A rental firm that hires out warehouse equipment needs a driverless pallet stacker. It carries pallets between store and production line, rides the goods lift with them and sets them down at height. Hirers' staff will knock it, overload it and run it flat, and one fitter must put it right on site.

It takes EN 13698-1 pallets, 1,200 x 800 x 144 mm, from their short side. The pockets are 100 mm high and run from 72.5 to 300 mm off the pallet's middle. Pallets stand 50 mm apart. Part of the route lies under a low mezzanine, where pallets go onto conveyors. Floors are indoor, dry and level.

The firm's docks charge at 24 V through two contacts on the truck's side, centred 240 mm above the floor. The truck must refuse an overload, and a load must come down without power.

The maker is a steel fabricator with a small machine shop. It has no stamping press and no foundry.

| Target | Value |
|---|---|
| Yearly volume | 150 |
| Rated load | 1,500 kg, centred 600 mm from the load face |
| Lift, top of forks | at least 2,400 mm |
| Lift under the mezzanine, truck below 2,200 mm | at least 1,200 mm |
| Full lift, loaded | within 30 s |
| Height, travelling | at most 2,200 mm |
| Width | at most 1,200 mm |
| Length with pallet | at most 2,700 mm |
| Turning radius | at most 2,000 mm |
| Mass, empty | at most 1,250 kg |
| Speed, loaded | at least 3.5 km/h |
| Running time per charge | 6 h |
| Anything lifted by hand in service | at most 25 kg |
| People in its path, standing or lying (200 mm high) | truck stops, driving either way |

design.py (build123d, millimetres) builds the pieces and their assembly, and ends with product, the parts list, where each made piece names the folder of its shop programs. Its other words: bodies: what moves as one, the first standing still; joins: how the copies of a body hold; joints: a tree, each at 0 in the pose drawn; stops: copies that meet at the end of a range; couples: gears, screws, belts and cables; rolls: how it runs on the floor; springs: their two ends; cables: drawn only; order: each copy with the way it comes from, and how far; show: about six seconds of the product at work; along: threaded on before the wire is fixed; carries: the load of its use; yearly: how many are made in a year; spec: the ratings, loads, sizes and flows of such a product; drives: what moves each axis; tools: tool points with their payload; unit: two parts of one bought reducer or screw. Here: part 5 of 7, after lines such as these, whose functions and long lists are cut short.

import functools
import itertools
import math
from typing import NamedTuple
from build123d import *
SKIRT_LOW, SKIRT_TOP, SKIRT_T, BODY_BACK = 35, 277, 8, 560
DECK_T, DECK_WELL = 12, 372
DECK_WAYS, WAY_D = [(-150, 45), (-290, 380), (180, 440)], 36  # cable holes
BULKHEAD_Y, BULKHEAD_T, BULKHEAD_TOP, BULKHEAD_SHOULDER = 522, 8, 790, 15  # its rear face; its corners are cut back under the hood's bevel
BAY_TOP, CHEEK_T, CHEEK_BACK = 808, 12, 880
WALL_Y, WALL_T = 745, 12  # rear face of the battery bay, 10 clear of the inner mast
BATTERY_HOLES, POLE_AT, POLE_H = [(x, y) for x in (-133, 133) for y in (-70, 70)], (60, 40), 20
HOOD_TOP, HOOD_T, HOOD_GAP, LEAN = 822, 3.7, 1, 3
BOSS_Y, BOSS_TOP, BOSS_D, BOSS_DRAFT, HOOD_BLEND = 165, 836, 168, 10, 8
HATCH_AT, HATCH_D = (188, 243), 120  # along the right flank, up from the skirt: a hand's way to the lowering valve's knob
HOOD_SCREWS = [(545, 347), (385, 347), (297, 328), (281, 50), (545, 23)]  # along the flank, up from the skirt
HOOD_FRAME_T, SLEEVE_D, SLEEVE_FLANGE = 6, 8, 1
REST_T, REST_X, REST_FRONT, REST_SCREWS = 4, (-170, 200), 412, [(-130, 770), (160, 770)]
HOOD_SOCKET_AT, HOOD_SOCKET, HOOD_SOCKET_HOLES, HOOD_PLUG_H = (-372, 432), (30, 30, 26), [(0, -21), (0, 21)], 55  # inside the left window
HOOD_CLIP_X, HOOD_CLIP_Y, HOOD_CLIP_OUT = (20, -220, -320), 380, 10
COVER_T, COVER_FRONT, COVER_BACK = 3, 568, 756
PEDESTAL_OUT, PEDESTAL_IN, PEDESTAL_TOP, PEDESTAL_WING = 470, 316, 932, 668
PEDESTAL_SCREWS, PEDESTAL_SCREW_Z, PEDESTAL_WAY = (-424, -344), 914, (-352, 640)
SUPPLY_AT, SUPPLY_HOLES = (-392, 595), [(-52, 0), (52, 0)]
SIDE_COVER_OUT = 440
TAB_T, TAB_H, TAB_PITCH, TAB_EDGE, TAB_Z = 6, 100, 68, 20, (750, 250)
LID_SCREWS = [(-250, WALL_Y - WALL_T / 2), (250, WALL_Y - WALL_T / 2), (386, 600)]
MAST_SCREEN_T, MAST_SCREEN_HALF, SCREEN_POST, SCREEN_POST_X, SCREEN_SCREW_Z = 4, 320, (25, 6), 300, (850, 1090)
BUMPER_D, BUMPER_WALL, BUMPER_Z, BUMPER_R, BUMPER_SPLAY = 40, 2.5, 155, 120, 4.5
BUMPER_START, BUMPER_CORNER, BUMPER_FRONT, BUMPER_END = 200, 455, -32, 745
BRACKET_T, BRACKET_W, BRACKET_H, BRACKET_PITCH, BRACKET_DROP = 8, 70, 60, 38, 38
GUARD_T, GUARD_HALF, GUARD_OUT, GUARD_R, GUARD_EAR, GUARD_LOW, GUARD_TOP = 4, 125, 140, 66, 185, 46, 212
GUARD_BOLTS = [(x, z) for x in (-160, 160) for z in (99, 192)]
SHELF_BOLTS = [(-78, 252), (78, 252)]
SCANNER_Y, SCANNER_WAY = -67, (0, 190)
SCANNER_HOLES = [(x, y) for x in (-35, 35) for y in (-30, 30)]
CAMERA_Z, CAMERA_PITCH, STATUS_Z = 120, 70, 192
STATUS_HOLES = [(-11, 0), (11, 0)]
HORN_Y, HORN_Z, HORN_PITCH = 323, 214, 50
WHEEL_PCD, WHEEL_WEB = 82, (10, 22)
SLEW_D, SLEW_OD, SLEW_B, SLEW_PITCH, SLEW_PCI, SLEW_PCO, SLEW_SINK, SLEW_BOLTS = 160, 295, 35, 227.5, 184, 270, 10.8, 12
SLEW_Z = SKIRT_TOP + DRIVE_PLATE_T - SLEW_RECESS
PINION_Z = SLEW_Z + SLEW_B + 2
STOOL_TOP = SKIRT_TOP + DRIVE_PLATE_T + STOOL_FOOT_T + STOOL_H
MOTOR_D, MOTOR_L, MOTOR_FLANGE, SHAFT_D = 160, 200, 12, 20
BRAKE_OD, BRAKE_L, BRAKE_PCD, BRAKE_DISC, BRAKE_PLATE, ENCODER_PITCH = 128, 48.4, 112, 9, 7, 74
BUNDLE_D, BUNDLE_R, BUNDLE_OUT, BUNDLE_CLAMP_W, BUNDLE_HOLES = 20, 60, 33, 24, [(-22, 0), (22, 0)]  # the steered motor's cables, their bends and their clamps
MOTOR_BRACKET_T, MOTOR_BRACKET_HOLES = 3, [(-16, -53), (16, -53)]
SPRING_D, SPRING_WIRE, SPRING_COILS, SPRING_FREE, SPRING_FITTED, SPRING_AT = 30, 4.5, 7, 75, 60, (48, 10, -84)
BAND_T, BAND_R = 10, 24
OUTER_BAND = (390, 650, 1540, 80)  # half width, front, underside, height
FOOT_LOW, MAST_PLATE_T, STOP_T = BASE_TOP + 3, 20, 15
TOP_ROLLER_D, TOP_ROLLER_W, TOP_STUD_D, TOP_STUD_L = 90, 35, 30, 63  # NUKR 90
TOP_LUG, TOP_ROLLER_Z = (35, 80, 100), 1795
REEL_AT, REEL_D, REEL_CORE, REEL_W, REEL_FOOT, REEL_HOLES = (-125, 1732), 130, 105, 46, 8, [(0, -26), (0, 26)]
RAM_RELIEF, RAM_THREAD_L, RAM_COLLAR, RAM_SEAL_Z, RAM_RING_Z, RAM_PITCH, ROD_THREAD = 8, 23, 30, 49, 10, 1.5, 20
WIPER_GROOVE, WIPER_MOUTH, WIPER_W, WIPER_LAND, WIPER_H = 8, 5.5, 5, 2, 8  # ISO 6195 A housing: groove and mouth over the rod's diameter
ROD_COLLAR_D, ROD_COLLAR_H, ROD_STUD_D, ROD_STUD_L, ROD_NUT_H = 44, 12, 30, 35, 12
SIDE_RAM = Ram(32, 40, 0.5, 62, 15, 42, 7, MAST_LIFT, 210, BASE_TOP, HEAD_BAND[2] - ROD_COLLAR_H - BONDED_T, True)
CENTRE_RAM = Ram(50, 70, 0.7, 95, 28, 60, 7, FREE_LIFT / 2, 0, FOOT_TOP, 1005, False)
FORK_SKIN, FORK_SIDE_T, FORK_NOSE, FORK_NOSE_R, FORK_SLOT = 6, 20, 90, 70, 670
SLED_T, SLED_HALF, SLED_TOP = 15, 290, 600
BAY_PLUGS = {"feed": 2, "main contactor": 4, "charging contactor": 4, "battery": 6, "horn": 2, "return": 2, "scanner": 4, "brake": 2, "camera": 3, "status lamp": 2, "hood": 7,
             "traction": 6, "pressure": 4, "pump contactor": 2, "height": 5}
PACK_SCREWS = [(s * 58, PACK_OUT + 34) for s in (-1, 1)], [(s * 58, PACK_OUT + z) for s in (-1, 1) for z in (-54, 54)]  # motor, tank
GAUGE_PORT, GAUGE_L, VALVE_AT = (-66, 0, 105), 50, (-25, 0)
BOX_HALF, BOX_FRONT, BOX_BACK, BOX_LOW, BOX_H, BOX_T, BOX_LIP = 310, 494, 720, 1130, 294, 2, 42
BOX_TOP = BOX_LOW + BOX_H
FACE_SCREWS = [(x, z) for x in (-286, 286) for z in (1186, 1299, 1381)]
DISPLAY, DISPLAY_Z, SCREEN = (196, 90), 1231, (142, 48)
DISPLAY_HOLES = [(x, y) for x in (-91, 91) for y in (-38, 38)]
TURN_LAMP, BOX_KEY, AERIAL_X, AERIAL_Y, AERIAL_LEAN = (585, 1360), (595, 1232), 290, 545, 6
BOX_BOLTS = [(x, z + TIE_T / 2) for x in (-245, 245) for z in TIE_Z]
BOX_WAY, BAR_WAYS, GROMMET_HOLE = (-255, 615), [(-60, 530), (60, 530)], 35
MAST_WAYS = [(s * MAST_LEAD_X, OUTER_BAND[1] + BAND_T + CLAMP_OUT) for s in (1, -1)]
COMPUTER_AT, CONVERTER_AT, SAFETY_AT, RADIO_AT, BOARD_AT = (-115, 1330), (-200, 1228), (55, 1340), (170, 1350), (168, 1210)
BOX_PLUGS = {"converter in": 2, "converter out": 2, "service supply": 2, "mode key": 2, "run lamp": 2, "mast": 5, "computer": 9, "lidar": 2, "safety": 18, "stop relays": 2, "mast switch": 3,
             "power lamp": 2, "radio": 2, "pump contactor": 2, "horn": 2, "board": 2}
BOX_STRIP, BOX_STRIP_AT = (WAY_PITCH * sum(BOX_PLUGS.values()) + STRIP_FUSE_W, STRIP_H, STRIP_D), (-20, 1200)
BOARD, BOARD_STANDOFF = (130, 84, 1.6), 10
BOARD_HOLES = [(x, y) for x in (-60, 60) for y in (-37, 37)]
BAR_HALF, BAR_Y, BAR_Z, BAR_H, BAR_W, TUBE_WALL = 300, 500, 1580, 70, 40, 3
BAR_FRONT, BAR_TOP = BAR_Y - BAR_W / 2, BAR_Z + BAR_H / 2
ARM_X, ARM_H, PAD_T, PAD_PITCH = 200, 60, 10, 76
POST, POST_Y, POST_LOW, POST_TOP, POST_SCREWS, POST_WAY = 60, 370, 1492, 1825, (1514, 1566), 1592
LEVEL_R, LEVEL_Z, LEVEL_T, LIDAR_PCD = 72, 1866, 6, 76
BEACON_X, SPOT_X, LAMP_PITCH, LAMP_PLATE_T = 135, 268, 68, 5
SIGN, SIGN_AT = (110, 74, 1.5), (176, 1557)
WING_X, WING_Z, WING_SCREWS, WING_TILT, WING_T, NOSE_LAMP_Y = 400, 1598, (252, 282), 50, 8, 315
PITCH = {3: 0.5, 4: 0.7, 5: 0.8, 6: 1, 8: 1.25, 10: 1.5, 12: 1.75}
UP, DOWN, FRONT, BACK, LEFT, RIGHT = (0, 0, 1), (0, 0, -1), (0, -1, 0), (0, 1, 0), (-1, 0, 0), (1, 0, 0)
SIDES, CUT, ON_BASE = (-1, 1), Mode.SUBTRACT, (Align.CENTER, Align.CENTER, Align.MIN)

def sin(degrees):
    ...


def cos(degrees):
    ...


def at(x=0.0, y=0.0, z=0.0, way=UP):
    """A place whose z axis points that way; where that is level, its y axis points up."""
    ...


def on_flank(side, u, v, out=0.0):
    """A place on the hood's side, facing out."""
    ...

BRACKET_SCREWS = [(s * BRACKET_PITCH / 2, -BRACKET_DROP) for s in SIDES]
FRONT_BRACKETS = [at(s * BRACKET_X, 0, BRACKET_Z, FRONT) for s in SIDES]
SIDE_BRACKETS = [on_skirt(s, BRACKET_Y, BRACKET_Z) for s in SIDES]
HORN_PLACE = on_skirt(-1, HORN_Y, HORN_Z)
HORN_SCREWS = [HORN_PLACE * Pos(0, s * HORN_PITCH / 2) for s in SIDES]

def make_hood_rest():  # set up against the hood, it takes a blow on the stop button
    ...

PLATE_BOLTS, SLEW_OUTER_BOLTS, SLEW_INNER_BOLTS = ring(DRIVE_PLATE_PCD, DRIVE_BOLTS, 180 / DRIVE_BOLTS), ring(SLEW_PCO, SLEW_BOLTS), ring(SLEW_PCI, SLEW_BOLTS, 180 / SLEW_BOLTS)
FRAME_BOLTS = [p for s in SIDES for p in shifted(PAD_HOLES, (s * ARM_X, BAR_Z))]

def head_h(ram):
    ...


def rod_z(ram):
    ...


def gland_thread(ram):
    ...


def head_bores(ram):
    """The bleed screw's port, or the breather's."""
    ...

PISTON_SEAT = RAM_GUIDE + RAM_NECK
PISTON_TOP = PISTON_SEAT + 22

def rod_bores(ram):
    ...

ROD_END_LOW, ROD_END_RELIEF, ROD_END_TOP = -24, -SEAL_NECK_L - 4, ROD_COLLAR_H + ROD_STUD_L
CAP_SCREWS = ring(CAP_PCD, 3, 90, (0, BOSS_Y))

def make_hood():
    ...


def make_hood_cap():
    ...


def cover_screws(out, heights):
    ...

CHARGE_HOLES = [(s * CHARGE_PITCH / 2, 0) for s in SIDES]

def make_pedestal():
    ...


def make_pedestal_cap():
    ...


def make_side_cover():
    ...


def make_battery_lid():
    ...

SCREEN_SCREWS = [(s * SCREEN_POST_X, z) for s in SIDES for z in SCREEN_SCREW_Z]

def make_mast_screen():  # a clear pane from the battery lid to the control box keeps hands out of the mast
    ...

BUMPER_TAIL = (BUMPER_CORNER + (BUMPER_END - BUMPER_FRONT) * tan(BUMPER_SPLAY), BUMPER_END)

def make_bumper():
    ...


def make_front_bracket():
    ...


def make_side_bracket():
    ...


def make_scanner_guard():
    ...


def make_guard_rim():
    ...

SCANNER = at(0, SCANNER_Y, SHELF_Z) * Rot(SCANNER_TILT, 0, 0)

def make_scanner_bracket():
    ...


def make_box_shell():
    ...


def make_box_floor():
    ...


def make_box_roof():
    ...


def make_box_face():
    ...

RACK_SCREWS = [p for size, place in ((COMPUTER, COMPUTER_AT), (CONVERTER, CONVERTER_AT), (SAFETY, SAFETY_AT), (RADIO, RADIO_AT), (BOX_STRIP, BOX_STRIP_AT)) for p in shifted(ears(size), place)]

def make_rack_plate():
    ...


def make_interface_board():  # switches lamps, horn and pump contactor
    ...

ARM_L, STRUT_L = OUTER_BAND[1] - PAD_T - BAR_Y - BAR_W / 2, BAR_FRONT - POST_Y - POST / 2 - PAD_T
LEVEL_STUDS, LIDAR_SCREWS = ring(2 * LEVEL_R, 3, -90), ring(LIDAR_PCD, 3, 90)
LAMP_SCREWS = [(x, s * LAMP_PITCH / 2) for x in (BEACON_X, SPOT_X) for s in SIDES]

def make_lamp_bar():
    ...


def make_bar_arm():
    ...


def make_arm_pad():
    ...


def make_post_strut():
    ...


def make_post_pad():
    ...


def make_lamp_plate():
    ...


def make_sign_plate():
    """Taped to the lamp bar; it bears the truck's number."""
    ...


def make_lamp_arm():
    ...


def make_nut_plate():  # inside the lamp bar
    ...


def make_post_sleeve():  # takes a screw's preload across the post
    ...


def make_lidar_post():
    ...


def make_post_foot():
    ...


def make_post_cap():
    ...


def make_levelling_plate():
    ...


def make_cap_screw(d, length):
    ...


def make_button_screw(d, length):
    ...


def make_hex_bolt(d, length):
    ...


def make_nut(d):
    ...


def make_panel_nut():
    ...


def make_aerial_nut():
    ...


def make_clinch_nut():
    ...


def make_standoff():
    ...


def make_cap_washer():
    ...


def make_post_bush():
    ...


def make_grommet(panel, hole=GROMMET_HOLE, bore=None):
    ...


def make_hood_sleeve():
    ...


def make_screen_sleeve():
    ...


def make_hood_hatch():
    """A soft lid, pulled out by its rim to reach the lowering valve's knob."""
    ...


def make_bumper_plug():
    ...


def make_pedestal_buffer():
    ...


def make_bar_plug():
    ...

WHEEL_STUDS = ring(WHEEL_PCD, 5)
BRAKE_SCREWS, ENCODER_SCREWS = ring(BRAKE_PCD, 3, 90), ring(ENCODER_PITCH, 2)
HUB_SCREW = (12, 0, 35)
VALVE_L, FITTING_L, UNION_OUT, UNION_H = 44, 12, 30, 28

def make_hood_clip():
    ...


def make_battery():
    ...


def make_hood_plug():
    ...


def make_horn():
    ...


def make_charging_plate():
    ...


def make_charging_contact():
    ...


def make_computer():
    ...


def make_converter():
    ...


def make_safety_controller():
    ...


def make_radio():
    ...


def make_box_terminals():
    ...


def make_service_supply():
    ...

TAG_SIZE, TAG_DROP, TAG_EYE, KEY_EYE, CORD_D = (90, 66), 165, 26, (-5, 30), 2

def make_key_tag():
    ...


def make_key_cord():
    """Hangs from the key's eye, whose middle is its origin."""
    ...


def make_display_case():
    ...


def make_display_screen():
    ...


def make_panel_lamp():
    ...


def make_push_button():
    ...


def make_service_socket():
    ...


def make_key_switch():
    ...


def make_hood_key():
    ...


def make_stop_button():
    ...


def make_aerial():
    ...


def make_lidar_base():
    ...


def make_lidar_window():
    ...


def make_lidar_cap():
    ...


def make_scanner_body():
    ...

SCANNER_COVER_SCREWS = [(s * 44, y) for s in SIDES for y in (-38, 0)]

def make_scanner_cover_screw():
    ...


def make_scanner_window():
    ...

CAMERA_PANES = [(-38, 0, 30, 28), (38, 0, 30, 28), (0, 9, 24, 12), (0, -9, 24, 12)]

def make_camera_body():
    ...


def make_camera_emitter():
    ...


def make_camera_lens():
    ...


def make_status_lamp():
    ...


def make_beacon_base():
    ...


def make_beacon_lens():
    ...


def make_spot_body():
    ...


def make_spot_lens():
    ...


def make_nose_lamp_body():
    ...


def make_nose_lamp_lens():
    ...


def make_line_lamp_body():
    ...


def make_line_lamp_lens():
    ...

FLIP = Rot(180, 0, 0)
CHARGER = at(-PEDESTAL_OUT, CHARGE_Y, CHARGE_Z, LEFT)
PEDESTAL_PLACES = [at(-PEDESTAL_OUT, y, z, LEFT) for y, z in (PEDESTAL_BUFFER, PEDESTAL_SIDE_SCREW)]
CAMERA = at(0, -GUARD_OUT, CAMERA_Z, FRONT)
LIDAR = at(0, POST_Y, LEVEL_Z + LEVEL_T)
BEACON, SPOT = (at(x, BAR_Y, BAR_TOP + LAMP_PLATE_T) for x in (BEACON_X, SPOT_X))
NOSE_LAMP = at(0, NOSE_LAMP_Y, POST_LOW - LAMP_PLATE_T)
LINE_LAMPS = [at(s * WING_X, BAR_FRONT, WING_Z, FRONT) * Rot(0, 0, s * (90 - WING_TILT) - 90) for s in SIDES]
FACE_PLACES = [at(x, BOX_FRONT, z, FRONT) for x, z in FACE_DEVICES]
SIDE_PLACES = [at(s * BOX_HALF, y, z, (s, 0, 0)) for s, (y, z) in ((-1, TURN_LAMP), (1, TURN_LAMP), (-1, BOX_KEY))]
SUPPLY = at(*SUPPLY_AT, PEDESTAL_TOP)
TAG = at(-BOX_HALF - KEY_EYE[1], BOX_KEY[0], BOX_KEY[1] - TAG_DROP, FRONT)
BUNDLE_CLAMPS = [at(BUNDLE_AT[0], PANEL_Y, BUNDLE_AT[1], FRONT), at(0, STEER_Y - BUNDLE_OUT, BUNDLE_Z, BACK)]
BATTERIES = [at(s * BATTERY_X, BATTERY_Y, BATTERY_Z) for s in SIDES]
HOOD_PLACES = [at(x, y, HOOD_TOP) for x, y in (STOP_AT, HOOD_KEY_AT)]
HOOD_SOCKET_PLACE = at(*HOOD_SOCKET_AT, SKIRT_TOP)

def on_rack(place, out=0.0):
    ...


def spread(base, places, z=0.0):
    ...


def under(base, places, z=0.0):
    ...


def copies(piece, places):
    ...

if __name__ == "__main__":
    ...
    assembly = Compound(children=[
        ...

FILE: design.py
        HORN_PLACE * Pos(0, 0, -SKIRT_T) * make_horn(),  # Horn-1
        *copies(make_button_screw(6, 16), HORN_SCREWS),  # Horn screw
        *copies(make_battery(), BATTERIES),  # Battery
        *copies(make_cap_screw(8, 12), [p for place in BATTERIES for p in spread(place, BATTERY_HOLES, 4)]),  # Battery screw
        make_hood_rest(),  # Hood rest-1
        *copies(make_cap_screw(8, 12), [at(x, BULKHEAD_Y - BULKHEAD_T - REST_T, z, FRONT) for x, z in REST_SCREWS]),  # Hood rest screw

        at(z=BAY_TOP) * make_battery_lid(),  # Battery lid-1
        *copies(make_button_screw(6, 12), spread(at(), LID_SCREWS, BAY_TOP + COVER_T)),  # Lid screw
        at(0, WALL_Y - WALL_T, 0, FRONT) * make_mast_screen(),  # Mast screen-1
        *copies(make_screen_sleeve(), [at(x, WALL_Y - WALL_T - MAST_SCREEN_T, z, FRONT) for x, z in SCREEN_SCREWS]),  # Screen sleeve
        *copies(make_button_screw(6, 12), [at(x, WALL_Y - WALL_T - MAST_SCREEN_T - SLEEVE_FLANGE, z, FRONT) for x, z in SCREEN_SCREWS]),  # Screen screw
        make_pedestal(),  # Pedestal-1
        at(z=PEDESTAL_TOP) * make_pedestal_cap(),  # Pedestal cap-1
        at(*PEDESTAL_WAY, PEDESTAL_TOP - COVER_T) * make_grommet(COVER_T),  # Pedestal grommet-1
        PEDESTAL_PLACES[0] * make_pedestal_buffer(),  # Pedestal buffer-1
        PEDESTAL_PLACES[1] * make_button_screw(5, 10),  # Pedestal screw-1
        SUPPLY * make_service_supply(),  # Service supply-1
        *copies(make_cap_screw(4, 10), under(SUPPLY, SUPPLY_HOLES, -COVER_T)),  # Supply screw
        make_side_cover(),  # Side cover-1
        *copies(make_button_screw(5, 10), [at(x, COVER_FRONT, PEDESTAL_SCREW_Z, FRONT) for x in PEDESTAL_SCREWS]),  # Pedestal cap screw
        *copies(make_button_screw(6, 10), [*[at(-x, COVER_FRONT, z, FRONT) for x, z in cover_screws(PEDESTAL_OUT, TAB_Z[:1])],
                                           *[at(s * x, COVER_BACK, z, BACK) for s, out in zip(SIDES, (PEDESTAL_OUT, SIDE_COVER_OUT)) for x, z in cover_screws(out, TAB_Z)]]),  # Cover screw
        CHARGER * make_charging_plate(),  # Charging plate-1
        *copies(make_charging_contact(), spread(CHARGER, [(0, -23), (0, 23)], 8)),  # Charging contact
        *copies(make_button_screw(5, 16), spread(CHARGER, CHARGE_HOLES, 8)),  # Charging plate screw

        make_box_shell(),  # Box shell-1
        at(z=BOX_LOW) * make_box_floor(),  # Box floor-1
        at(z=BOX_TOP - BOX_T) * make_box_roof(),  # Box roof-1
        *copies(make_clinch_nut(), [*[at(x, BOX_FRONT + 2 * BOX_T, z, BACK) for x, z in FACE_SCREWS], *[at(x, COVER_FRONT + 2 * COVER_T, PEDESTAL_SCREW_Z, BACK) for x in PEDESTAL_SCREWS],
                                    *under(CHARGER, CHARGE_HOLES, -COVER_T), *under(BUNDLE_CLAMPS[1], BUNDLE_HOLES, -MOTOR_BRACKET_T), *[place * Pos(0, 0, -COVER_T) * FLIP for place in PEDESTAL_PLACES]]),  # Clinch nut
        *copies(make_grommet(BOX_T), spread(at(), [BOX_WAY], BOX_LOW) + spread(at(), BAR_WAYS + MAST_WAYS, BOX_TOP - BOX_T)),  # Box grommet
        at(0, BOX_BACK - BOX_T, 0, FRONT) * make_rack_plate(),  # Rack plate-1
        *copies(make_cap_screw(8, 20), [on_rack(p) for p in BOX_BOLTS]),  # Box screw
        on_rack(COMPUTER_AT) * make_computer(),  # Computer-1
        on_rack(CONVERTER_AT) * make_converter(),  # Converter-1
        on_rack(SAFETY_AT) * make_safety_controller(),  # Safety controller-1
        on_rack(RADIO_AT) * make_radio(),  # Radio-1
        on_rack(BOX_STRIP_AT) * make_box_terminals(),  # Box terminals-1
        *copies(make_cap_screw(4, 8), [on_rack(p, 3.5) for p in RACK_SCREWS]),  # Rack screw
        *copies(make_standoff(), spread(on_rack(BOARD_AT), BOARD_HOLES)),  # Standoff
        on_rack(BOARD_AT, BOARD_STANDOFF) * make_interface_board(),  # Interface board-1
        *copies(make_cap_screw(3, 6), spread(on_rack(BOARD_AT), BOARD_HOLES, BOARD_STANDOFF + BOARD[2])),  # Board screw
        at(0, BOX_FRONT + BOX_T, 0, FRONT) * make_box_face(),  # Box face-1
        *copies(make_button_screw(5, 10), [at(x, BOX_FRONT, z, FRONT) for x, z in FACE_SCREWS]),  # Face screw
        at(0, BOX_FRONT, DISPLAY_Z, FRONT) * make_display_case(),  # Display case-1
        at(0, BOX_FRONT, DISPLAY_Z, FRONT) * make_display_screen(),  # Display screen-1
        *copies(make_cap_screw(4, 6), under(at(0, BOX_FRONT, DISPLAY_Z, FRONT), DISPLAY_HOLES, -BOX_T)),  # Display screw
        FACE_PLACES[0] * make_panel_lamp(),  # Run lamp-1
        FACE_PLACES[1] * make_panel_lamp(),  # Power lamp-1
        FACE_PLACES[2] * make_push_button(),  # Halt button-1
        FACE_PLACES[3] * make_push_button(),  # Reset button-1
        FACE_PLACES[4] * make_service_socket(),  # Service socket-1
        *copies(make_panel_lamp(), SIDE_PLACES[:2]),  # Turn lamp
        SIDE_PLACES[2] * make_key_switch(),  # Mode key-1
        TAG * make_key_tag(),  # Key tag-1
        at(-BOX_HALF - KEY_EYE[1], BOX_KEY[0], BOX_KEY[1] + KEY_EYE[0]) * make_key_cord(),  # Key cord-1
        *copies(make_panel_nut(), [place * Pos(0, 0, -t) * FLIP for places, t in ((FACE_PLACES + SIDE_PLACES, BOX_T), (HOOD_PLACES, HOOD_T)) for place in places]),  # Panel nut
        *copies(make_aerial(), [at(s * AERIAL_X, AERIAL_Y, BOX_TOP) * Rot(0, 0, 90 - s * 90) for s in SIDES]),  # Aerial
        *copies(make_aerial_nut(), [at(s * AERIAL_X, AERIAL_Y, BOX_TOP - BOX_T, DOWN) for s in SIDES]),  # Aerial nut

        at(0, BAR_Y, BAR_Z, RIGHT) * make_lamp_bar(),  # Lamp bar-1
        *copies(make_bar_arm(), [at(s * ARM_X, BAR_Y + BAR_W / 2, BAR_Z, BACK) for s in SIDES]),  # Bar arm
        *copies(make_arm_pad(), [at(s * ARM_X, OUTER_BAND[1], BAR_Z, FRONT) for s in SIDES]),  # Arm pad
        at(0, BAR_FRONT, BAR_Z, FRONT) * make_post_strut(),  # Post strut-1
        at(0, BAR_FRONT - STRUT_L, 0, FRONT) * make_post_pad(),  # Post pad-1
        at(0, BAR_Y, BAR_TOP) * make_lamp_plate(),  # Lamp plate-1
        at(SIGN_AT[0], BAR_FRONT, SIGN_AT[1], FRONT) * make_sign_plate(),  # Sign plate-1
        *copies(make_grommet(TUBE_WALL, 22), [at(x, BAR_Y, BAR_Z - BAR_H / 2) for x, _ in BAR_WAYS]),  # Bar grommet
        *copies(make_grommet(TUBE_WALL, 14), [at(s * (BAR_HALF - 40), BAR_Y + BAR_W / 2, BAR_Z, FRONT) for s in SIDES]),  # Lamp grommet
        *copies(make_bar_plug(), [at(s * BAR_HALF, BAR_Y, BAR_Z, (s, 0, 0)) for s in SIDES]),  # Bar plug

        *copies(make_cap_screw(10, 20), [at(x, OUTER_BAND[1] + BAND_T, z, BACK) for x, z in FRAME_BOLTS]),  # Bar screw
        at(0, POST_Y, POST_LOW) * make_lidar_post(),  # Lidar post-1
        at(0, POST_Y, POST_LOW - LAMP_PLATE_T) * make_post_foot(),  # Post foot-1
        at(0, POST_Y, POST_TOP) * make_post_cap(),  # Post cap-1
        *copies(make_post_sleeve(), [at(0, POST_Y + POST / 2, z, FRONT) for z in POST_SCREWS]),  # Post sleeve
        at(0, 0, POST_WAY, BACK) * make_post_bush(),  # Post bush-1
        *copies(make_cap_screw(8, 70), [at(0, POST_Y - POST / 2, z, FRONT) for z in POST_SCREWS]),  # Post screw
        *copies(make_hex_bolt(8, 65), under(at(0, POST_Y), LEVEL_STUDS, POST_TOP)),  # Levelling bolt
        *copies(make_nut(8), spread(at(0, POST_Y), LEVEL_STUDS, POST_TOP + PAD_T) + under(at(0, POST_Y), LEVEL_STUDS, LEVEL_Z) + spread(LIDAR, LEVEL_STUDS)),  # Levelling nut
        at(0, POST_Y, LEVEL_Z) * make_levelling_plate(),  # Levelling plate-1
        LIDAR * make_lidar_base(),  # Lidar base-1
        LIDAR * make_lidar_window(),  # Lidar window-1
        LIDAR * make_lidar_cap(),  # Lidar cap-1
        *copies(make_cap_screw(5, 12), under(LIDAR, LIDAR_SCREWS, -LEVEL_T)),  # Lidar screw
        BEACON * make_beacon_base(),  # Beacon base-1
        BEACON * make_beacon_lens(),  # Beacon lens-1
        SPOT * make_spot_body(),  # Spot body-1
        SPOT * make_spot_lens(),  # Spot lens-1
        *copies(make_cap_screw(5, 12), under(at(0, BAR_Y, BAR_TOP), LAMP_SCREWS)),  # Lamp plate screw
        *copies(make_lamp_arm(), [at(0, BAR_FRONT - WING_T, WING_Z, BACK), at(0, BAR_FRONT, WING_Z, FRONT)]),  # Lamp arm
        *copies(make_nut_plate(), [at(0, BAR_FRONT + TUBE_WALL, WING_Z, BACK), at(0, BAR_FRONT + TUBE_WALL + WING_T, WING_Z, FRONT)]),  # Nut plate
        *copies(make_button_screw(6, 20), [at(s * x, BAR_FRONT - WING_T, WING_Z, FRONT) for s in SIDES for x in WING_SCREWS]),  # Lamp arm screw
        *copies(make_line_lamp_body(), LINE_LAMPS),  # Line lamp body
        *copies(make_line_lamp_lens(), LINE_LAMPS),  # Line lamp lens
        NOSE_LAMP * make_nose_lamp_body(),  # Nose lamp body-1
        NOSE_LAMP * make_nose_lamp_lens(),  # Nose lamp lens-1
        *copies(make_cap_screw(8, 20), [place * Pos(0, 0, WING_T) for place in LINE_LAMPS]),  # Line lamp screw
        NOSE_LAMP * Pos(0, 0, LAMP_PLATE_T) * make_cap_screw(8, 16),  # Nose lamp screw-1

        make_scanner_bracket(),  # Scanner bracket-1
        *copies(make_button_screw(8, 12), [at(x, -GUARD_T, z, FRONT) for x, z in SHELF_BOLTS]),  # Scanner bracket screw
        at(0, -GUARD_T, SCANNER_WAY[1], BACK) * make_grommet(GUARD_T + SKIRT_T, 30),  # Scanner grommet-1
        at(0, 0, CAMERA_Z, BACK) * make_grommet(SKIRT_T, 30),  # Skirt grommet-1
        SCANNER * make_scanner_body(),  # Scanner body-1
        SCANNER * make_scanner_window(),  # Scanner window-1
        *copies(make_scanner_cover_screw(), spread(SCANNER, SCANNER_COVER_SCREWS, 78)),  # Scanner cover screw
        *copies(make_cap_screw(5, 12), under(SCANNER, SCANNER_HOLES, -GUARD_T)),  # Scanner screw
        make_scanner_guard(),  # Scanner guard-1
        at(z=GUARD_TOP - GUARD_T) * make_guard_rim(),  # Guard rim-1
        *copies(make_button_screw(8, 12), [at(x, -GUARD_T, z, FRONT) for x, z in GUARD_BOLTS]),  # Guard screw
        CAMERA * make_camera_body(),  # Camera body-1
        *copies(make_camera_emitter(), spread(CAMERA, [p[:2] for p in CAMERA_PANES[:2]], 24)),  # Camera emitter
        *copies(make_camera_lens(), spread(CAMERA, [p[:2] for p in CAMERA_PANES[2:]], 24)),  # Camera lens
        *copies(make_cap_screw(4, 10), under(CAMERA, [(s * CAMERA_PITCH / 2, 0) for s in SIDES], -GUARD_T)),  # Camera screw
        at(0, -GUARD_OUT, STATUS_Z, FRONT) * make_status_lamp(),  # Status lamp-1
        *copies(make_cap_screw(3, 10), spread(at(0, GUARD_T - GUARD_OUT, STATUS_Z, BACK), STATUS_HOLES)),  # Status lamp screw
        *copies(make_bumper(), [at(z=BUMPER_Z) * Rot(0, 180, 0), at(z=BUMPER_Z)]),  # Bumper
        *copies(make_front_bracket(), FRONT_BRACKETS),  # Front bracket
        *copies(make_side_bracket(), SIDE_BRACKETS),  # Side bracket
        *copies(make_bumper_plug(), [p for s in SIDES for p in (at(s * BUMPER_START, BUMPER_FRONT, BUMPER_Z, (-s, 0, 0)), at(s * BUMPER_TAIL[0], BUMPER_END, BUMPER_Z, (s * sin(BUMPER_SPLAY), cos(BUMPER_SPLAY), 0)))]),  # Bumper plug
        *copies(make_hex_bolt(8, 16), [p for place in FRONT_BRACKETS + SIDE_BRACKETS for p in spread(place, BRACKET_SCREWS, BRACKET_T)]),  # Bumper bolt

        at(z=SKIRT_TOP) * make_hood(),  # Hood-1
        *copies(make_cap_washer(), spread(at(), CAP_SCREWS, BOSS_TOP)),  # Cap washer
        at(0, BOSS_Y, BOSS_TOP + 1) * make_hood_cap(),  # Hood cap-1
        *copies(make_cap_screw(5, 10), under(at(), CAP_SCREWS, BOSS_TOP - HOOD_T)),  # Hood cap screw
        HOOD_PLACES[0] * make_stop_button(),  # Stop button-1
        HOOD_PLACES[1] * make_hood_key(),  # Main key-1
        on_flank(1, *HATCH_AT, -HOOD_T) * make_hood_hatch(),  # Hood hatch-1
        *copies(make_hood_clip(), [at(x, HOOD_CLIP_Y, HOOD_TOP - HOOD_T, DOWN) for x in HOOD_CLIP_X]),  # Hood clip
        HOOD_SOCKET_PLACE * Pos(0, 0, HOOD_SOCKET[2]) * make_hood_plug(),  # Hood plug-1
        *copies(make_hood_sleeve(), [on_flank(s, u, v) for s in SIDES for u, v in HOOD_SCREWS]),  # Hood sleeve
        *copies(make_button_screw(6, 12), [on_flank(s, u, v, SLEEVE_FLANGE) for s in SIDES for u, v in HOOD_SCREWS]),  # Hood screw
    ])


# ======== Product
S235, S355, S460, DC01, ALU = "mild steel S235", "structural steel S355", "structural steel S460", "steel DC01", "aluminium 6061-T6"
FRAME_PAINT, MAST_PAINT, FORK_PAINT = "#26272e paint", "#141417 paint", "#3c3d42 paint"


def made(material, finish, names, **more):
    return {name: {"folder": name.lower().replace(" ", "_"), "material": material, "finish": finish, **more} for name in names.split(", ")}


def standard(size, names):
    return {name: {"bought": size, **({"finish": "zinc steel"} if "7380" in size else {})} for name in names.split(", ")}


def unit(bought, parts):
    """parts: name -> material, finish, grams and its threads"""
    return {name: {"bought": bought, "material": p[0], "finish": p[1], "grams": p[2], **({"threads": p[3]} if len(p) > 3 else {})} for name, p in parts.items()}


def grommet(name, hole, wall):
    return unit(f"open rubber grommet for a {hole} hole in a {wall} mm wall", {f"{name} grommet": ("rubber", "black rubber", round(hole * (wall + 8) / 70, 1))})


def threads(male, d, z0, z1, places=((0, 0),), pitch=None):
    return [{"male": male, "d": d, "pitch": pitch or PITCH[d], "from": [x, y, z0], "to": [x, y, z1]} for x, y in places]


def ram_pieces(name, ram):
    ends = [(0, 26), (ram.tip - rod_z(ram), ram.tip - rod_z(ram) - 26)][:len(rod_bores(ram))]
    ports = [{"male": False, "d": b.thread, "pitch": round(b.thread - b.d, 2), "from": list(b.start), "to": list(Vector(b.start) + Vector(b.way) * b.thread_depth)} for b in head_bores(ram)]
    return {**made(S355, MAST_PAINT, f"{name} foot, {name} barrel"),
            **made(S355, MAST_PAINT, f"{name} head", threads=threads(False, gland_thread(ram), ram.land + RAM_RELIEF, head_h(ram), pitch=RAM_PITCH) + ports),
            **made("ductile iron", "blackened steel", f"{name} gland", threads=threads(True, gland_thread(ram), ram.land + RAM_RELIEF + 1, head_h(ram) - 4, pitch=RAM_PITCH)),
            **made("ductile iron", "cast iron", f"{name} piston", threads=threads(True, ROD_THREAD, PISTON_SEAT + 4, PISTON_TOP, pitch=RAM_PITCH)),
            **made("hardened shaft steel", "chrome", f"{name} rod", threads=[t for z0, z1 in ends for t in threads(False, ROD_THREAD, z0, z1, pitch=RAM_PITCH)]),
            **unit(f"rod wiper {ram.rod} x {ram.rod + WIPER_GROOVE} x {WIPER_H}, NBR, for an ISO 6195 A groove {WIPER_W} wide", {f"{name} wiper": ("rubber NBR", "black rubber", ram.rod / 10)})}


PANEL_THREAD = threads(True, 22, 0, -16, pitch=1.5)
PACK_THREADS = [{"male": False, "d": 6, "pitch": 1, "from": [x, s * 30, z], "to": [x, s * 15, z]} for s, places in zip((1, -1), PACK_SCREWS) for x, z in places]
PACK_THREADS += [{"male": False, "d": 14, "pitch": 1.5, "from": list(GAUGE_PORT), "to": [GAUGE_PORT[0] + 14, *GAUGE_PORT[1:]]}]
FITTING_THREAD = threads(True, 14, 0, -FITTING_L, pitch=1.5)
PIECES = {
    **made(S355, FRAME_PAINT, "Base plate, Leg, Leg cheek, Rocker stop, Rocker plate, Rear wall, Bulkhead, Cheek, Hood frame"),
    **made(S235, FRAME_PAINT, "Bay floor, Deck, Skirt, Skirt tie, Castor seat, Frame stay, Hood rest, Pedestal tab, Cover tab, Drive plate, Steering stool, Stool foot, Stool wall, Guard foot"),
    **made(S460, MAST_PAINT, "Outer rail, Inner rail"),
    **made(S355, MAST_PAINT, "Roller lug, Mast tie, Foot plate, Inner tie, Head plate, Head gusset, Stop plate, Saddle, Stub axle, Carriage plate, Carriage web, Heel tie, Pallet stop, Chain lug, Lamp arm"),
    **made(S235, MAST_PAINT, "Outer band, Screen post, Head band, Cable hanger, Chain hoop, Lamp bar, Bar arm, Arm pad, Post strut, Post pad, Lamp plate, Lidar post, Post sleeve, Post foot, Post cap, Scanner bracket, Scanner guard, Guard rim"),
    **made(S355, FORK_PAINT, "Fork side, Fork top, Fork nose"),
    **made(S235, FORK_PAINT, "Fork conduit"),
    **made(S235, "#2f3034 paint", "Bumper, Front bracket, Side bracket"),
    **made(DC01, FRAME_PAINT, "Battery lid, Pedestal, Pedestal cap, Side cover, Gear guard, Gear lid, Motor bracket"),
    **made(DC01, MAST_PAINT, "Box shell, Box floor, Box roof, Box face"),
    **made(S235, "steel", "Stop tube"),
    **made(S235, "zinc steel", "Nut plate"),
    **made("galvanised steel DX51D", "zinc steel", "Castor shim"),
    **made("alloy steel 42CrMo4", "blackened steel", "Roller axle, Rocker pin, Pulley shaft, Ring gear"),
    **made("case-hardening steel 16MnCr5", "steel", "Steering pinion"),
    **made("steel C45", "blackened steel", "Crosshead, Chain pulley"),
    **made("steel C45", "blackened steel", "Rod end", threads=[t for male, d, z0, z1 in ((True, ROD_THREAD, ROD_END_RELIEF, ROD_END_LOW), (True, ROD_STUD_D, ROD_COLLAR_H + 4, ROD_END_TOP), (False, 14, ROD_END_TOP, ROD_END_TOP - 14))
                                                               for t in threads(male, d, z0, z1, pitch=RAM_PITCH)]),
    **made("PET", "clear", "Mast screen"),
    **made("free-cutting steel 11SMnPb30", "blackened steel", "Inner spacer, Outer spacer"),
    **made("acetal (POM)", "black plastic", "Cable sheave"),
    **made(ALU, "aluminium", "Controller plate, Rack plate"),
    **made(ALU, "black anodised aluminium", "Levelling plate"),
    **made(ALU, "#1c2140 paint", "Hood cap"),
    **made(ALU, "white paint", "Sign plate"),
    **made("ABS", "#d0281c plastic", "Hood"),
    **made("FR4", "green", "Interface board"),
    **ram_pieces("Side", SIDE_RAM), **ram_pieces("Centre", CENTRE_RAM),

    **standard("ISO4017 M8x16", "Bumper bolt"), **standard("ISO4017 M10x20", "Castor bolt"), **standard("ISO4017 M12x35", "Drive plate bolt"),
    **standard("ISO4762 M3x6", "Board screw"), **standard("ISO4762 M3x10", "Status lamp screw"), **standard("ISO4762 M4x6", "Display screw"), **standard("ISO4762 M4x8", "Rack screw"),
    **standard("ISO4762 M4x10", "Encoder screw, Camera screw, Terminal screw, Supply screw"), **standard("ISO4762 M4x12", "Sensor box screw, Mast plug screw, Hood socket screw"), **standard("ISO4762 M4x40", "Mast switch screw"), **standard("ISO4762 M5x10", "Hood cap screw, Wire screw"),
    **standard("ISO4762 M5x12", "Panel screw, Lidar screw, Lamp plate screw, Scanner screw, Motor bracket screw"), **standard("ISO4762 M5x16", "Height encoder screw, Bundle screw"), **standard("ISO4762 M5x40", "Plug screw"),
    **standard("ISO4762 M6x12", "Hoop screw, Clamp screw, Gear guard screw"), **standard("ISO4762 M6x16", "Servo screw, Pinion screw, Pump flange screw"), **standard("ISO4762 M6x14", "Reel screw"), **standard("ISO4762 M6x20", "Controller screw"), **standard("ISO4762 M6x60", "Brake screw"),
    **standard("ISO4762 M8x16", "Pump screw, Nose lamp screw"), **standard("ISO4762 M8x20", "Controller plate screw, Line lamp screw, Box screw, Saddle screw"), **standard("ISO4762 M8x30", "Stop plate screw"),
    **standard("ISO4762 M8x12", "Battery screw, Hood rest screw"), **standard("ISO4762 M8x70", "Post screw"),
    **standard("ISO4762 M10x20", "Bar screw"), **standard("ISO4762 M10x30", "Side ram screw"), **standard("ISO4762 M10x35", "Centre ram screw"),
    **standard("ISO4762 M10x25", "Stool screw"), **standard("ISO7089 M10", "Stool washer"), **standard("ISO4762 M10x40", "Slewing screw"), **standard("ISO4762 M10x90", "Motor screw"),
    **standard("ISO7380 M5x10", "Face screw, Pedestal cap screw, Pedestal screw"), **standard("ISO7380 M5x16", "Charging plate screw"), **standard("ISO7380 M6x10", "Cover screw"), **standard("ISO7380 M6x12", "Screen screw"), **standard("ISO7380 M6x20", "Lamp arm screw"),
    **standard("ISO7380 M6x12", "Lid screw, Hood screw"), **standard("ISO7380 M6x16", "Horn screw"), **standard("ISO7380 M8x12", "Scanner bracket screw, Guard screw"),
    **standard("ISO7380 M6x8", "Skirt screw"), **standard("ISO7380 M8x8", "Rail screw"), **standard("ISO4026 M6x10", "Axle set screw"),
    **standard("NYLON M5", "Cap washer"), **standard("ISO4026 M3x6", "Hub set screw"), **standard("ISO4026 M8x8", "Rod set screw"), **standard("ISO4026 M8x20", "Shaft set screw"), **standard("ISO4017 M8x65", "Levelling bolt"),
    **standard("ISO4032 M8", "Levelling nut"), **standard("ISO4032 M12", "Wheel nut, Anchor nut"), **standard("CLINCH M5", "Clinch nut"),
    **standard("BEARING 6204", "Roller bearing outer ring, Roller bearing inner ring"),
    **unit("shaft circlip DIN 471 20 x 1.2, groove 19 x 1.3", {"Axle clip": ("spring steel", "blackened spring steel", 1.3)}),
    **unit("shaft circlip DIN 471 30 x 1.5, groove 28.6 x 1.6", {"Pulley clip": ("spring steel", "blackened spring steel", 3.2)}),
    **unit("shaft circlip DIN 471 35 x 1.5, groove 33 x 1.6", {"Guide clip": ("spring steel", "blackened spring steel", 4)}),
    "Side O-ring": {"bought": f"ORING {SIDE_RAM.bore - 1}x3", "material": "rubber NBR"},
    **unit("hydraulic rod seal 32 x 42 x 7, polyurethane u-cup, 400 bar", {"Side rod seal": ("polyurethane rubber", "blue rubber", 4)}),
    **unit("hydraulic piston seal 70 x 60 x 7, polyurethane u-cup, 400 bar", {"Centre piston seal": ("polyurethane rubber", "blue rubber", 7)}),
    "Guide strip": {"bought": "piston guide strip 9.7 x 1.5, bronze-filled PTFE, cut to length", "material": "PTFE", "finish": "brown plastic", "grams": 9, "flexible": True},
    "Rod guide strip": {"bought": "rod guide strip 9.7 x 1.5, bronze-filled PTFE, cut to length", "material": "PTFE", "finish": "brown plastic", "grams": 7, "flexible": True},
    **unit("bonded seal M14, 14.7 x 22 x 1.5, nitrile, 400 bar", {"Port seal ring": ("zinc steel", "zinc steel", 1.7), "Port seal lip": ("rubber NBR", "black rubber", 0.12)}),
    **unit("bonded seal M20, 20.7 x 28 x 1.5, nitrile, 400 bar", {"Union seal ring": ("zinc steel", "zinc steel", 2.2), "Union seal lip": ("rubber NBR", "black rubber", 0.17)}),
    **unit("flat sealing ring DIN 7603 5 x 9 x 1, copper, for M5", {"Bleed ring": ("copper", "copper", 0.37)}), **standard("ISO4762 M5x8", "Bleed screw"),
    **unit("shim ring 35 x 45 x 1, steel, DIN 988", {"Guide shim": ("steel", "bright steel", 4.9)}),
    **unit("shim ring 20 x 28 x 2, steel, DIN 988", {"Rocker shim": ("steel", "bright steel", 4.7)}),
    **unit("support washer 30 x 42 x 2.5, hardened and ground, DIN 988", {"Pulley washer": ("spring steel", "ground steel", 13)}),
    **unit("breather plug M10 x 1 with a sintered filter", {"Breather": ("brass", "brass", 9, threads(True, 10, 0, -7, pitch=1))}),
    **unit("parallel key DIN6885 A 6 x 6 x 20, steel C45", {"Key": ("steel C45", "bright steel", 5.3)}),
    **unit("mudguard washer 6.4 x 25 x 2", {"Pinion washer": (S235, "zinc steel", 7)}),
    **unit("flanged composite bush 30 x 34 x 16, flange 42", {"Pulley bush": ("mild steel strip with sintered bronze and PTFE lining", "tin-plated steel", 31)}),
    **unit("wrapped composite bush 20 x 23 x 10", {"Rocker bush": ("mild steel strip with sintered bronze and PTFE lining", "tin-plated steel", 7.5)}),
    **unit("thin hexagon nut DIN 936 M30 x 1.5", {"Rod nut": ("steel", "zinc steel", 110, threads(False, ROD_STUD_D, 0, ROD_NUT_H, pitch=RAM_PITCH))}),
    **unit("thin hexagon nut DIN 936 M30 x 1.5, for a track roller", {"Top roller nut": ("steel", "zinc steel", 110, threads(False, TOP_STUD_D, 0, 12, pitch=1.5))}),
    **unit("two-hole pipe strap for 80 mm tube, steel 20 x 3", {"Barrel strap": (S235, "zinc steel", 90)}),
    **unit("hexagon standoff M3 x 10, male-female, brass", {"Standoff": ("brass", "brass", 2, threads(True, 3, 0, -4.5) + threads(False, 3, BOARD_STANDOFF, BOARD_STANDOFF - 6))}),
    **unit("panel nut M22 x 1.5", {"Panel nut": ("PA6", "grey plastic", 3, threads(False, 22, 0, 5, pitch=1.5))}),
    **unit("panel nut M10 x 1", {"Aerial nut": ("brass", "nickel", 2, threads(False, 10, 0, 3, pitch=1))}),
    **unit("panel nut M18 x 1", {"Sensor nut": ("brass", "nickel", 8, threads(False, 18, 0, 4, pitch=1))}),
    **grommet("Deck", WAY_D, DECK_T), **grommet("Hose", WAY_D, BULKHEAD_T), **grommet("Bulkhead", 16, BULKHEAD_T), **grommet("Cheek", 50, CHEEK_T), **grommet("Saddle", 12, MAST_PLATE_T),
    **unit("rubber edge grommet strip for 8 mm plate, cut to length", {"Edge grommet": ("rubber", "black rubber", 12)}),
    **unit("flanged rubber bush 50 x 54 for a 20 mm wall", {"Ram grommet": ("rubber", "black rubber", 14)}),
    **unit("rubber cable bush 22 x 2, cut from hose", {"Post bush": ("rubber", "black rubber", 14)}),
    **grommet("Box", GROMMET_HOLE, BOX_T), **grommet("Pedestal", GROMMET_HOLE, COVER_T), **grommet("Bar", 22, TUBE_WALL), **grommet("Lamp", 14, TUBE_WALL),
    **grommet("Fork", 12, FORK_SKIN), **grommet("Carriage", 16, SLED_T), **grommet("Skirt", 30, SKIRT_T), **grommet("Scanner", 30, GUARD_T + SKIRT_T),
    **unit("flanged compression limiter for M6, 8 x 3.7", {"Hood sleeve": ("steel", "zinc steel", 1.5)}),
    **unit("flanged compression limiter for M6, 8 x 4", {"Screen sleeve": ("steel", "zinc steel", 1.5)}),
    **unit("sensor distribution box, three ways, 24 V", {"Sensor box": ("PBT", "black plastic", 70)}),
    **unit("one-screw clamp for 7 mm cable", {"Cable clamp": ("PA6", "light grey plastic", 8)}),
    **unit("one-screw clamp for 14 mm hose or cable", {"Hose clamp": ("PA6", "light grey plastic", 14)}),
    **unit("two-screw stand-off clamp for a 20 mm cable bundle", {"Bundle clamp": ("PA6", "light grey plastic", 35)}),
    **unit("self-adhesive clip for two 6 mm cables", {"Hood clip": ("PA6", "light grey plastic", 2)}),
    **unit("spring cable reel 130 mm with five slip rings, for 1.5 m of 7 mm cable, pull 15 N", {"Reel spindle": ("aluminium", "black paint", 380, threads(False, 6, 0, REEL_FOOT, REEL_HOLES)), "Reel drum": ("PA6", "black plastic", 420)}),
    **unit("keyed connector pair, five poles, in a surface housing", {"Mast plug": ("PA6", "light grey plastic", 45)}),
    **unit("keyed circular socket M22 x 1, seven poles, in a surface housing", {"Hood socket": ("PA6", "black plastic", 40, threads(True, 22, HOOD_SOCKET[2], HOOD_SOCKET[2] + 10, pitch=1))}),
    **unit("keyed circular plug with a coupling nut M22 x 1, seven poles", {"Hood plug": ("PA6", "black plastic", 30, threads(False, 22, 0, 10, pitch=1))}),
    **unit("oval key tag 90 x 66", {"Key tag": ("PVC", "white plastic", 20)}),
    "Key cord": {"bought": "braided cord 2 mm, tied in a loop", "material": "nylon cord", "finish": "white plastic", "grams": 1, "flexible": True},
    **unit("plastic buffer 25 x 20 on an M5 stud", {"Pedestal buffer": ("PA6", "black plastic", 13, threads(True, 5, 0, -10))}),
    **unit("tube end plug for round tube 40 x 2.5", {"Bumper plug": ("rubber", "black rubber", 14)}),
    **unit("tube end plug for tube 70 x 40 x 3", {"Bar plug": ("rubber", "black rubber", 17)}),
    **unit(f"blind rubber grommet for a {HATCH_D} hole in a {HOOD_T} mm wall", {"Hood hatch": ("rubber", "black rubber", 60)}),

    **unit("polyurethane load roller 80 x 70 on a steel hub, bored 47, 900 kg", {"Roller hub": (S235, "steel", 720), "Roller tyre": ("polyurethane", "#b8452a plastic", 180)}),
    **unit(f"spring-loaded swivel castor 125 x 50 polyurethane, plate 135 x 110, travel 10 from 560 to 880 N ({SPRING_COILS} turns, free length {SPRING_FREE}), 450 kg on its stop", {
        "Castor plate": (S235, "zinc steel", 1050), "Castor fork": (S235, "zinc steel", 1150), "Castor arm": (S235, "zinc steel", 750), "Castor spring": ("spring steel", "blackened spring steel", 90),
        "Castor wheel": ("cast iron", "grey paint", 1500), "Castor tyre": ("polyurethane", "#b8452a plastic", 260)}),
    **unit("stud track roller NUKR 90, 90 x 35, stud M30 x 1.5, 60 kN", {"Top roller stud": ("bearing steel", "ground steel", 700, threads(True, TOP_STUD_D, 0.5 - TOP_LUG[0], -TOP_STUD_L, pitch=1.5)),
                                                                        "Top roller": ("bearing steel", "ground steel", 1270)}),
    **unit("drive wheel 230 x 70, polyurethane on iron, 5 holes, 1300 kg", {"Drive rim": ("cast iron", "grey paint", 4200), "Drive tyre": ("polyurethane", "#b8452a plastic", 1200)}),
    **unit("mast guide roller bearing 35 x 89.6 x 30, sealed, 60 kN", {"Guide race": ("bearing steel", "ground steel", 300), "Guide roller": ("bearing steel", "ground steel", 780)}),
    **unit("bolted crossed roller bearing 160 x 295 x 35, sealed, through holes, static 173 kN", {"Slewing outer ring": ("bearing steel", "ground steel", 6550), "Slewing inner ring": ("bearing steel", "ground steel", 5400)}),
    **unit("helical-bevel wheel gearbox 29.8:1, oil bath, 450 N m", {
        "Gear case": ("cast iron", "#30333a paint", 19000, threads(False, 10, SLEW_Z, SLEW_Z - 20, SLEW_INNER_BOLTS)), "Input pinion": ("case-hardened steel", "steel", 420), "Layshaft": ("case-hardened steel", "steel", 2600),
        "Wheel shaft": ("case-hardened steel", "steel", 4200, threads(True, 12, WHEEL_WEB[0], WHEEL_WEB[0] - 14, WHEEL_STUDS)), "Taper cup": ("bearing steel", "ground steel", 120),
        "Taper cone": ("bearing steel", "ground steel", 160), "Lip seal": ("rubber NBR", "black rubber", 20)}),
    **unit("AC traction motor 24 V 1.5 kW, 5.2 N m at 2750 rpm, 3100 rpm at most", {"Drive motor": ("aluminium", "#30333a paint", 15000, threads(False, 6, MOTOR_L, MOTOR_L - 16, BRAKE_SCREWS)), "Drive rotor": ("steel", "steel", 6500)}),
    **unit("spring-applied motor brake 16 N m, 24 V 30 W, bore 20, tapped for an encoder and a bracket", {"Brake body": (S235, "zinc steel", 1718, threads(False, 4, BRAKE_L, BRAKE_L - 10, ENCODER_SCREWS) + threads(False, 5, BRAKE_L, BRAKE_L - 10, MOTOR_BRACKET_HOLES)),
                                                                      "Brake plate": (S235, "nitrided grey steel", 626), "Brake disc": ("steel hub, aluminium disc with linings", "black", 255)}),
    **unit("hollow-shaft incremental encoder 58 mm, 1024 lines, 24 V", {"Motor encoder": ("aluminium", "aluminium", 210), "Encoder hub": ("aluminium", "steel", 35, [{"male": False, "d": 3, "pitch": 0.5, "from": list(HUB_SCREW), "to": [6, *HUB_SCREW[1:]]}])}),
    **unit("steering servo motor 24 V 400 W 1.27 N m with planetary gearbox 50:1 and absolute encoder", {
        "Planetary case": ("steel", "aluminium", 2100), "Planetary output": ("steel", "steel", 1000, threads(False, 6, PINION_Z - STOOL_TOP + 0.5, PINION_Z - STOOL_TOP + 17.5)),
        "Steering stator": ("aluminium", "black paint", 1500), "Steering rotor": ("steel", "steel", 900), "Steering encoder": ("PA6", "black plastic", 150)}),
    **unit("hydraulic power pack 24 V 3 kW, gear pump 12 l/min, relief 150 bar, check valve, pressure-compensated proportional lowering valve 0.8 A with a manual knob, 6 l tank", {
        "Pump manifold": ("aluminium", "aluminium", 4500, PACK_THREADS), "Pump motor": ("steel", "black paint", 10500), "Oil tank": ("HDPE", "white plastic", 5700)}),
    **unit("hose-burst valve in a straight adaptor M14 x 1.5, 350 bar", {"Burst valve": ("steel", "zinc steel", 75, threads(True, 14, 0, -16, pitch=1.5))}),
    **unit("hose-burst valve in an adjustable elbow M14 x 1.5, 350 bar", {"Rod union": ("steel", "zinc steel", 110, FITTING_THREAD)}),
    **unit("hexagon screw plug M14 x 1.5 with a collar, 350 bar", {"Rod plug": ("steel", "zinc steel", 40, FITTING_THREAD)}),
    **unit("pressure sensor 250 bar, M14 x 1.5, 24 V, two channels", {"Pressure sensor": ("stainless steel", "stainless steel", 70, FITTING_THREAD)}),
    **unit("anchor bolt M12 for leaf chain BL534", {"Chain anchor": ("alloy steel", "blackened steel", 150, threads(True, 12, 46, -18))}),

    **unit("lithium iron phosphate battery module 12 V 173 Ah, 300 A, for two in series, in a steel case, with BMS protection, thermistors and fuse", {"Battery": (S235, "#3a3d44 paint", 21000)}),
    **unit("combined stacker motor controller 24 V, CAN: AC traction 250 A, DC pump chopper 270 A, current-controlled proportional valve driver 1.5 A", {"Traction controller": ("aluminium", "#2a2c31 plastic", 2100)}),
    **unit("steering servo controller 24 V 60 A peak, CAN, two-channel", {"Steering controller": ("aluminium", "#2a2c31 plastic", 600)}),
    **unit("sealed DC contactor 24 V 400 A with auxiliary contact", {"Main contactor": ("PBT", "#b08a50 plastic", 640)}),
    **unit("DC contactor 24 V 150 A with auxiliary contact", {"Charging contactor": ("PBT", "#b08a50 plastic", 450)}),
    **unit("strip fuse 125 A in its holder", {"Charging fuse": ("PBT", "black plastic", 140)}),
    **unit("strip fuse 300 A in its holder", {"Main fuse": ("PBT", "black plastic", 150)}),
    **unit("strip fuse 50 A in its holder", {"Steering fuse": ("PBT", "black plastic", 140)}),
    **unit("battery connector pair 350 A, two poles", {"Battery plug": ("PC", "grey plastic", 650)}),
    **unit("disc horn 24 V 1.5 A", {"Horn": ("steel", "black paint", 280, threads(False, 6, 0, -10, [(0, s * HORN_PITCH / 2) for s in SIDES]))}),
    **unit("AGV charging connector 24 V 100 A, two poles", {"Charging plate": ("PA6", "#a9a9b4 plastic", 150), "Charging contact": ("copper", "nickel", 110)}),
    **unit(f"pluggable terminal blocks 17.5 A on a 35 mm rail, {sum(BAY_PLUGS.values())} ways, with keyed plugs, a 15 A fuse and a 30 A relay", {"Bay terminals": ("PA6", "light grey plastic", 540)}),
    **unit(f"pluggable terminal blocks 17.5 A on a 35 mm rail, {sum(BOX_PLUGS.values())} ways, with keyed plugs and a 5 A fuse", {"Box terminals": ("PA6", "light grey plastic", 520)}),
    **unit("service supply unit 24 V 60 W with two plug-in adapters and brass inserts", {"Service supply": ("PC", "white plastic", 420, threads(False, 4, 0, 9, SUPPLY_HOLES))}),
    **unit("fanless navigation computer 24 V 40 W, CAN, four Ethernet ports, eight isolated inputs and eight outputs", {"Computer": ("aluminium", "dark grey paint", 1700)}),
    **unit("isolated DC/DC converter 24 V to 24 V 150 W", {"Converter": ("aluminium", "aluminium", 320)}),
    **unit("two-channel safety controller 24 V 6 W, CANopen Safety, 16 switching and two analogue inputs, two pairs of relays 6 A, one signal output", {"Safety controller": ("PC", "yellow plastic", 490)}),
    **unit("industrial wireless client 24 V 6 W", {"Radio": ("aluminium", "#30507a paint", 280)}),
    **unit("text display module 24 V 3 W, green backlight, CAN, with brass inserts", {"Display case": ("ABS", "#4a4a55 plastic", 300, threads(False, 4, 0, 5.5, DISPLAY_HOLES)), "Display screen": ("glass", "#b5e63c plastic", 40)}),
    **unit("signal lamp 22 mm, LED, 24 V, green", {"Run lamp": ("PC", "#58e89a plastic", 19, PANEL_THREAD)}),
    **unit("signal lamp 22 mm, LED, 24 V, white", {"Power lamp": ("PC", "#dfe8ff plastic", 19, PANEL_THREAD)}),
    **unit("signal lamp 22 mm, LED, 24 V, amber", {"Turn lamp": ("PC", "#ffb820 plastic", 19, PANEL_THREAD)}),
    **unit("push button 22 mm, momentary, red, 1 NC", {"Halt button": ("PA6", "#8a1c20 plastic", 30, PANEL_THREAD)}),
    **unit("push button 22 mm, momentary, metal, 1 NO", {"Reset button": ("stainless steel", "stainless steel", 45, PANEL_THREAD)}),
    **unit("RJ45 panel socket 22 mm", {"Service socket": ("zinc", "nickel", 35, PANEL_THREAD)}),
    **unit("panel key switch 22 mm, automatic or manual", {"Mode key": ("zinc", "chrome", 45, PANEL_THREAD)}),
    **unit("panel key switch 22 mm, on or off, with escutcheon", {"Main key": ("PA6", "black plastic", 55, PANEL_THREAD)}),
    **unit("emergency stop button 22 mm, 60 mm head, twist release, 2 NC", {"Stop button": ("PA6", "#b01820 plastic", 70, PANEL_THREAD)}),
    **unit("rod aerial 2.4 and 5 GHz with a knuckle, M10 panel mount", {"Aerial": ("ABS", "white plastic", 35, threads(True, 10, 0, -10, pitch=1))}),
    **unit("navigation lidar 360 degrees, 24 V 10 W, Ethernet", {"Lidar base": ("aluminium", "#33333a paint", 600, threads(False, 5, 0, 10, LIDAR_SCREWS)), "Lidar window": ("PC", "#f08a30 plastic", 150), "Lidar cap": ("ABS", "black plastic", 50)}),
    **unit("safety laser scanner 275 degrees, 24 V 4 W, two safety outputs", {"Scanner body": ("aluminium", "black paint", 950, threads(False, 5, 0, 10, SCANNER_HOLES)), "Scanner window": ("PC", "#0c0c12 plastic", 150),
                                                                              "Scanner cover screw": ("stainless steel", "stainless steel", 1)}),
    **unit("time-of-flight obstacle camera 24 V 8 W, Ethernet and a switching output", {"Camera body": ("aluminium", "black paint", 380, threads(False, 4, 0, 9, [(s * CAMERA_PITCH / 2, 0) for s in SIDES])),
                                                                 "Camera emitter": ("glass", "#c9c2cc plastic", 3), "Camera lens": ("glass", "#d8b8c0 plastic", 1)}),
    **unit("LED status lamp 24 V, rear mounted by brass inserts", {"Status lamp": ("PC", "white plastic", 14, threads(False, 3, 0, 7, STATUS_HOLES))}),
    **unit("amber LED beacon 24 V 6 W, with brass inserts", {"Beacon base": ("ABS", "black plastic", 130, threads(False, 5, 0, 10, [(0, s * LAMP_PITCH / 2) for s in SIDES])), "Beacon lens": ("PC", "#ffb400 plastic", 170)}),
    **unit("blue LED spot lamp 24 V 10 W", {"Spot body": ("aluminium", "black paint", 620, threads(False, 5, 0, 9, [(0, s * LAMP_PITCH / 2) for s in SIDES])), "Spot lens": ("PC", "#5a48ff plastic", 25)}),
    **unit("blue LED side line lamp 24 V 10 W", {"Line lamp body": ("aluminium", "black paint", 480, threads(False, 8, 0, -14)), "Line lamp lens": ("PC", "#5a9cff plastic", 15)}),
    **unit("blue LED front line lamp 24 V 12 W", {"Nose lamp body": ("aluminium", "black paint", 400, threads(False, 8, 0, -14)), "Nose lamp lens": ("PC", "#5a9cff plastic", 18)}),
    **unit("photoelectric sensor M18 x 1, 24 V", {"Photo sensor": ("brass", "nickel", 45, threads(True, 18, 30, -5.5, pitch=1))}),
    **unit("two-channel draw-wire encoder 3 m, absolute, 24 V, CANopen Safety", {"Height encoder": ("aluminium", "aluminium", 650)}),
    **unit("inductive proximity switch 24 V, range 15 mm", {"Mast switch": ("PBT", "orange plastic", 30)}),
}


def n(name, first=1, last=None):
    """Names of copies: one, or a run of them."""
    return [f"{name}-{k}" for k in range(first, (last or first) + 1)]


def ones(names, k=1):
    return [f"{name}-{k}" for name in names.split(", ")]


def point(place):
    return [round(v, 3) for v in place.position]


def hinge(name, on, place, axis, **more):
    return {"name": name, "type": "hinge", "on": on, "moves": name, "at": point(place), "axis": list(axis), **more}


def slide(name, on, moves, place, travel):
    return {"name": name, "type": "slide", "on": on, "moves": moves, "at": point(place), "axis": list(UP), "range": [0, travel]}


HANDS = ("left", "right")
ROCKER_PARTS = [(2, ("Rocker plate", "Rocker bush", "Roller axle", "Inner spacer")), (4, ("Outer spacer", "Roller bearing inner ring", "Axle set screw"))]
BODIES = {
    "frame": ["Base plate-1"],
    "steering": ones("Slewing inner ring, Ring gear, Gear case, Lip seal, Drive motor, Brake body, Brake plate, Motor encoder, Motor bracket") + n("Taper cup", 1, 2) + n("Motor screw", 1, SLEW_BOLTS) + n("Brake screw", 1, 3)
    + n("Encoder screw", 1, 2) + n("Motor bracket screw", 1, 2) + ["Bundle clamp-2"] + n("Bundle screw", 3, 4) + n("Clinch nut", 11, 12),
    "traction": ones("Wheel shaft, Drive rim, Drive tyre") + n("Taper cone", 1, 2) + n("Wheel nut", 1, 5),
    "layshaft": ["Layshaft-1"],
    "drive rotor": ones("Drive rotor, Input pinion, Brake disc, Encoder hub, Hub set screw") + n("Key", 1, 2),
    "steering pinion": ones("Steering pinion, Planetary output, Pinion washer, Pinion screw") + ["Key-3"],
    "steering rotor": ["Steering rotor-1"],
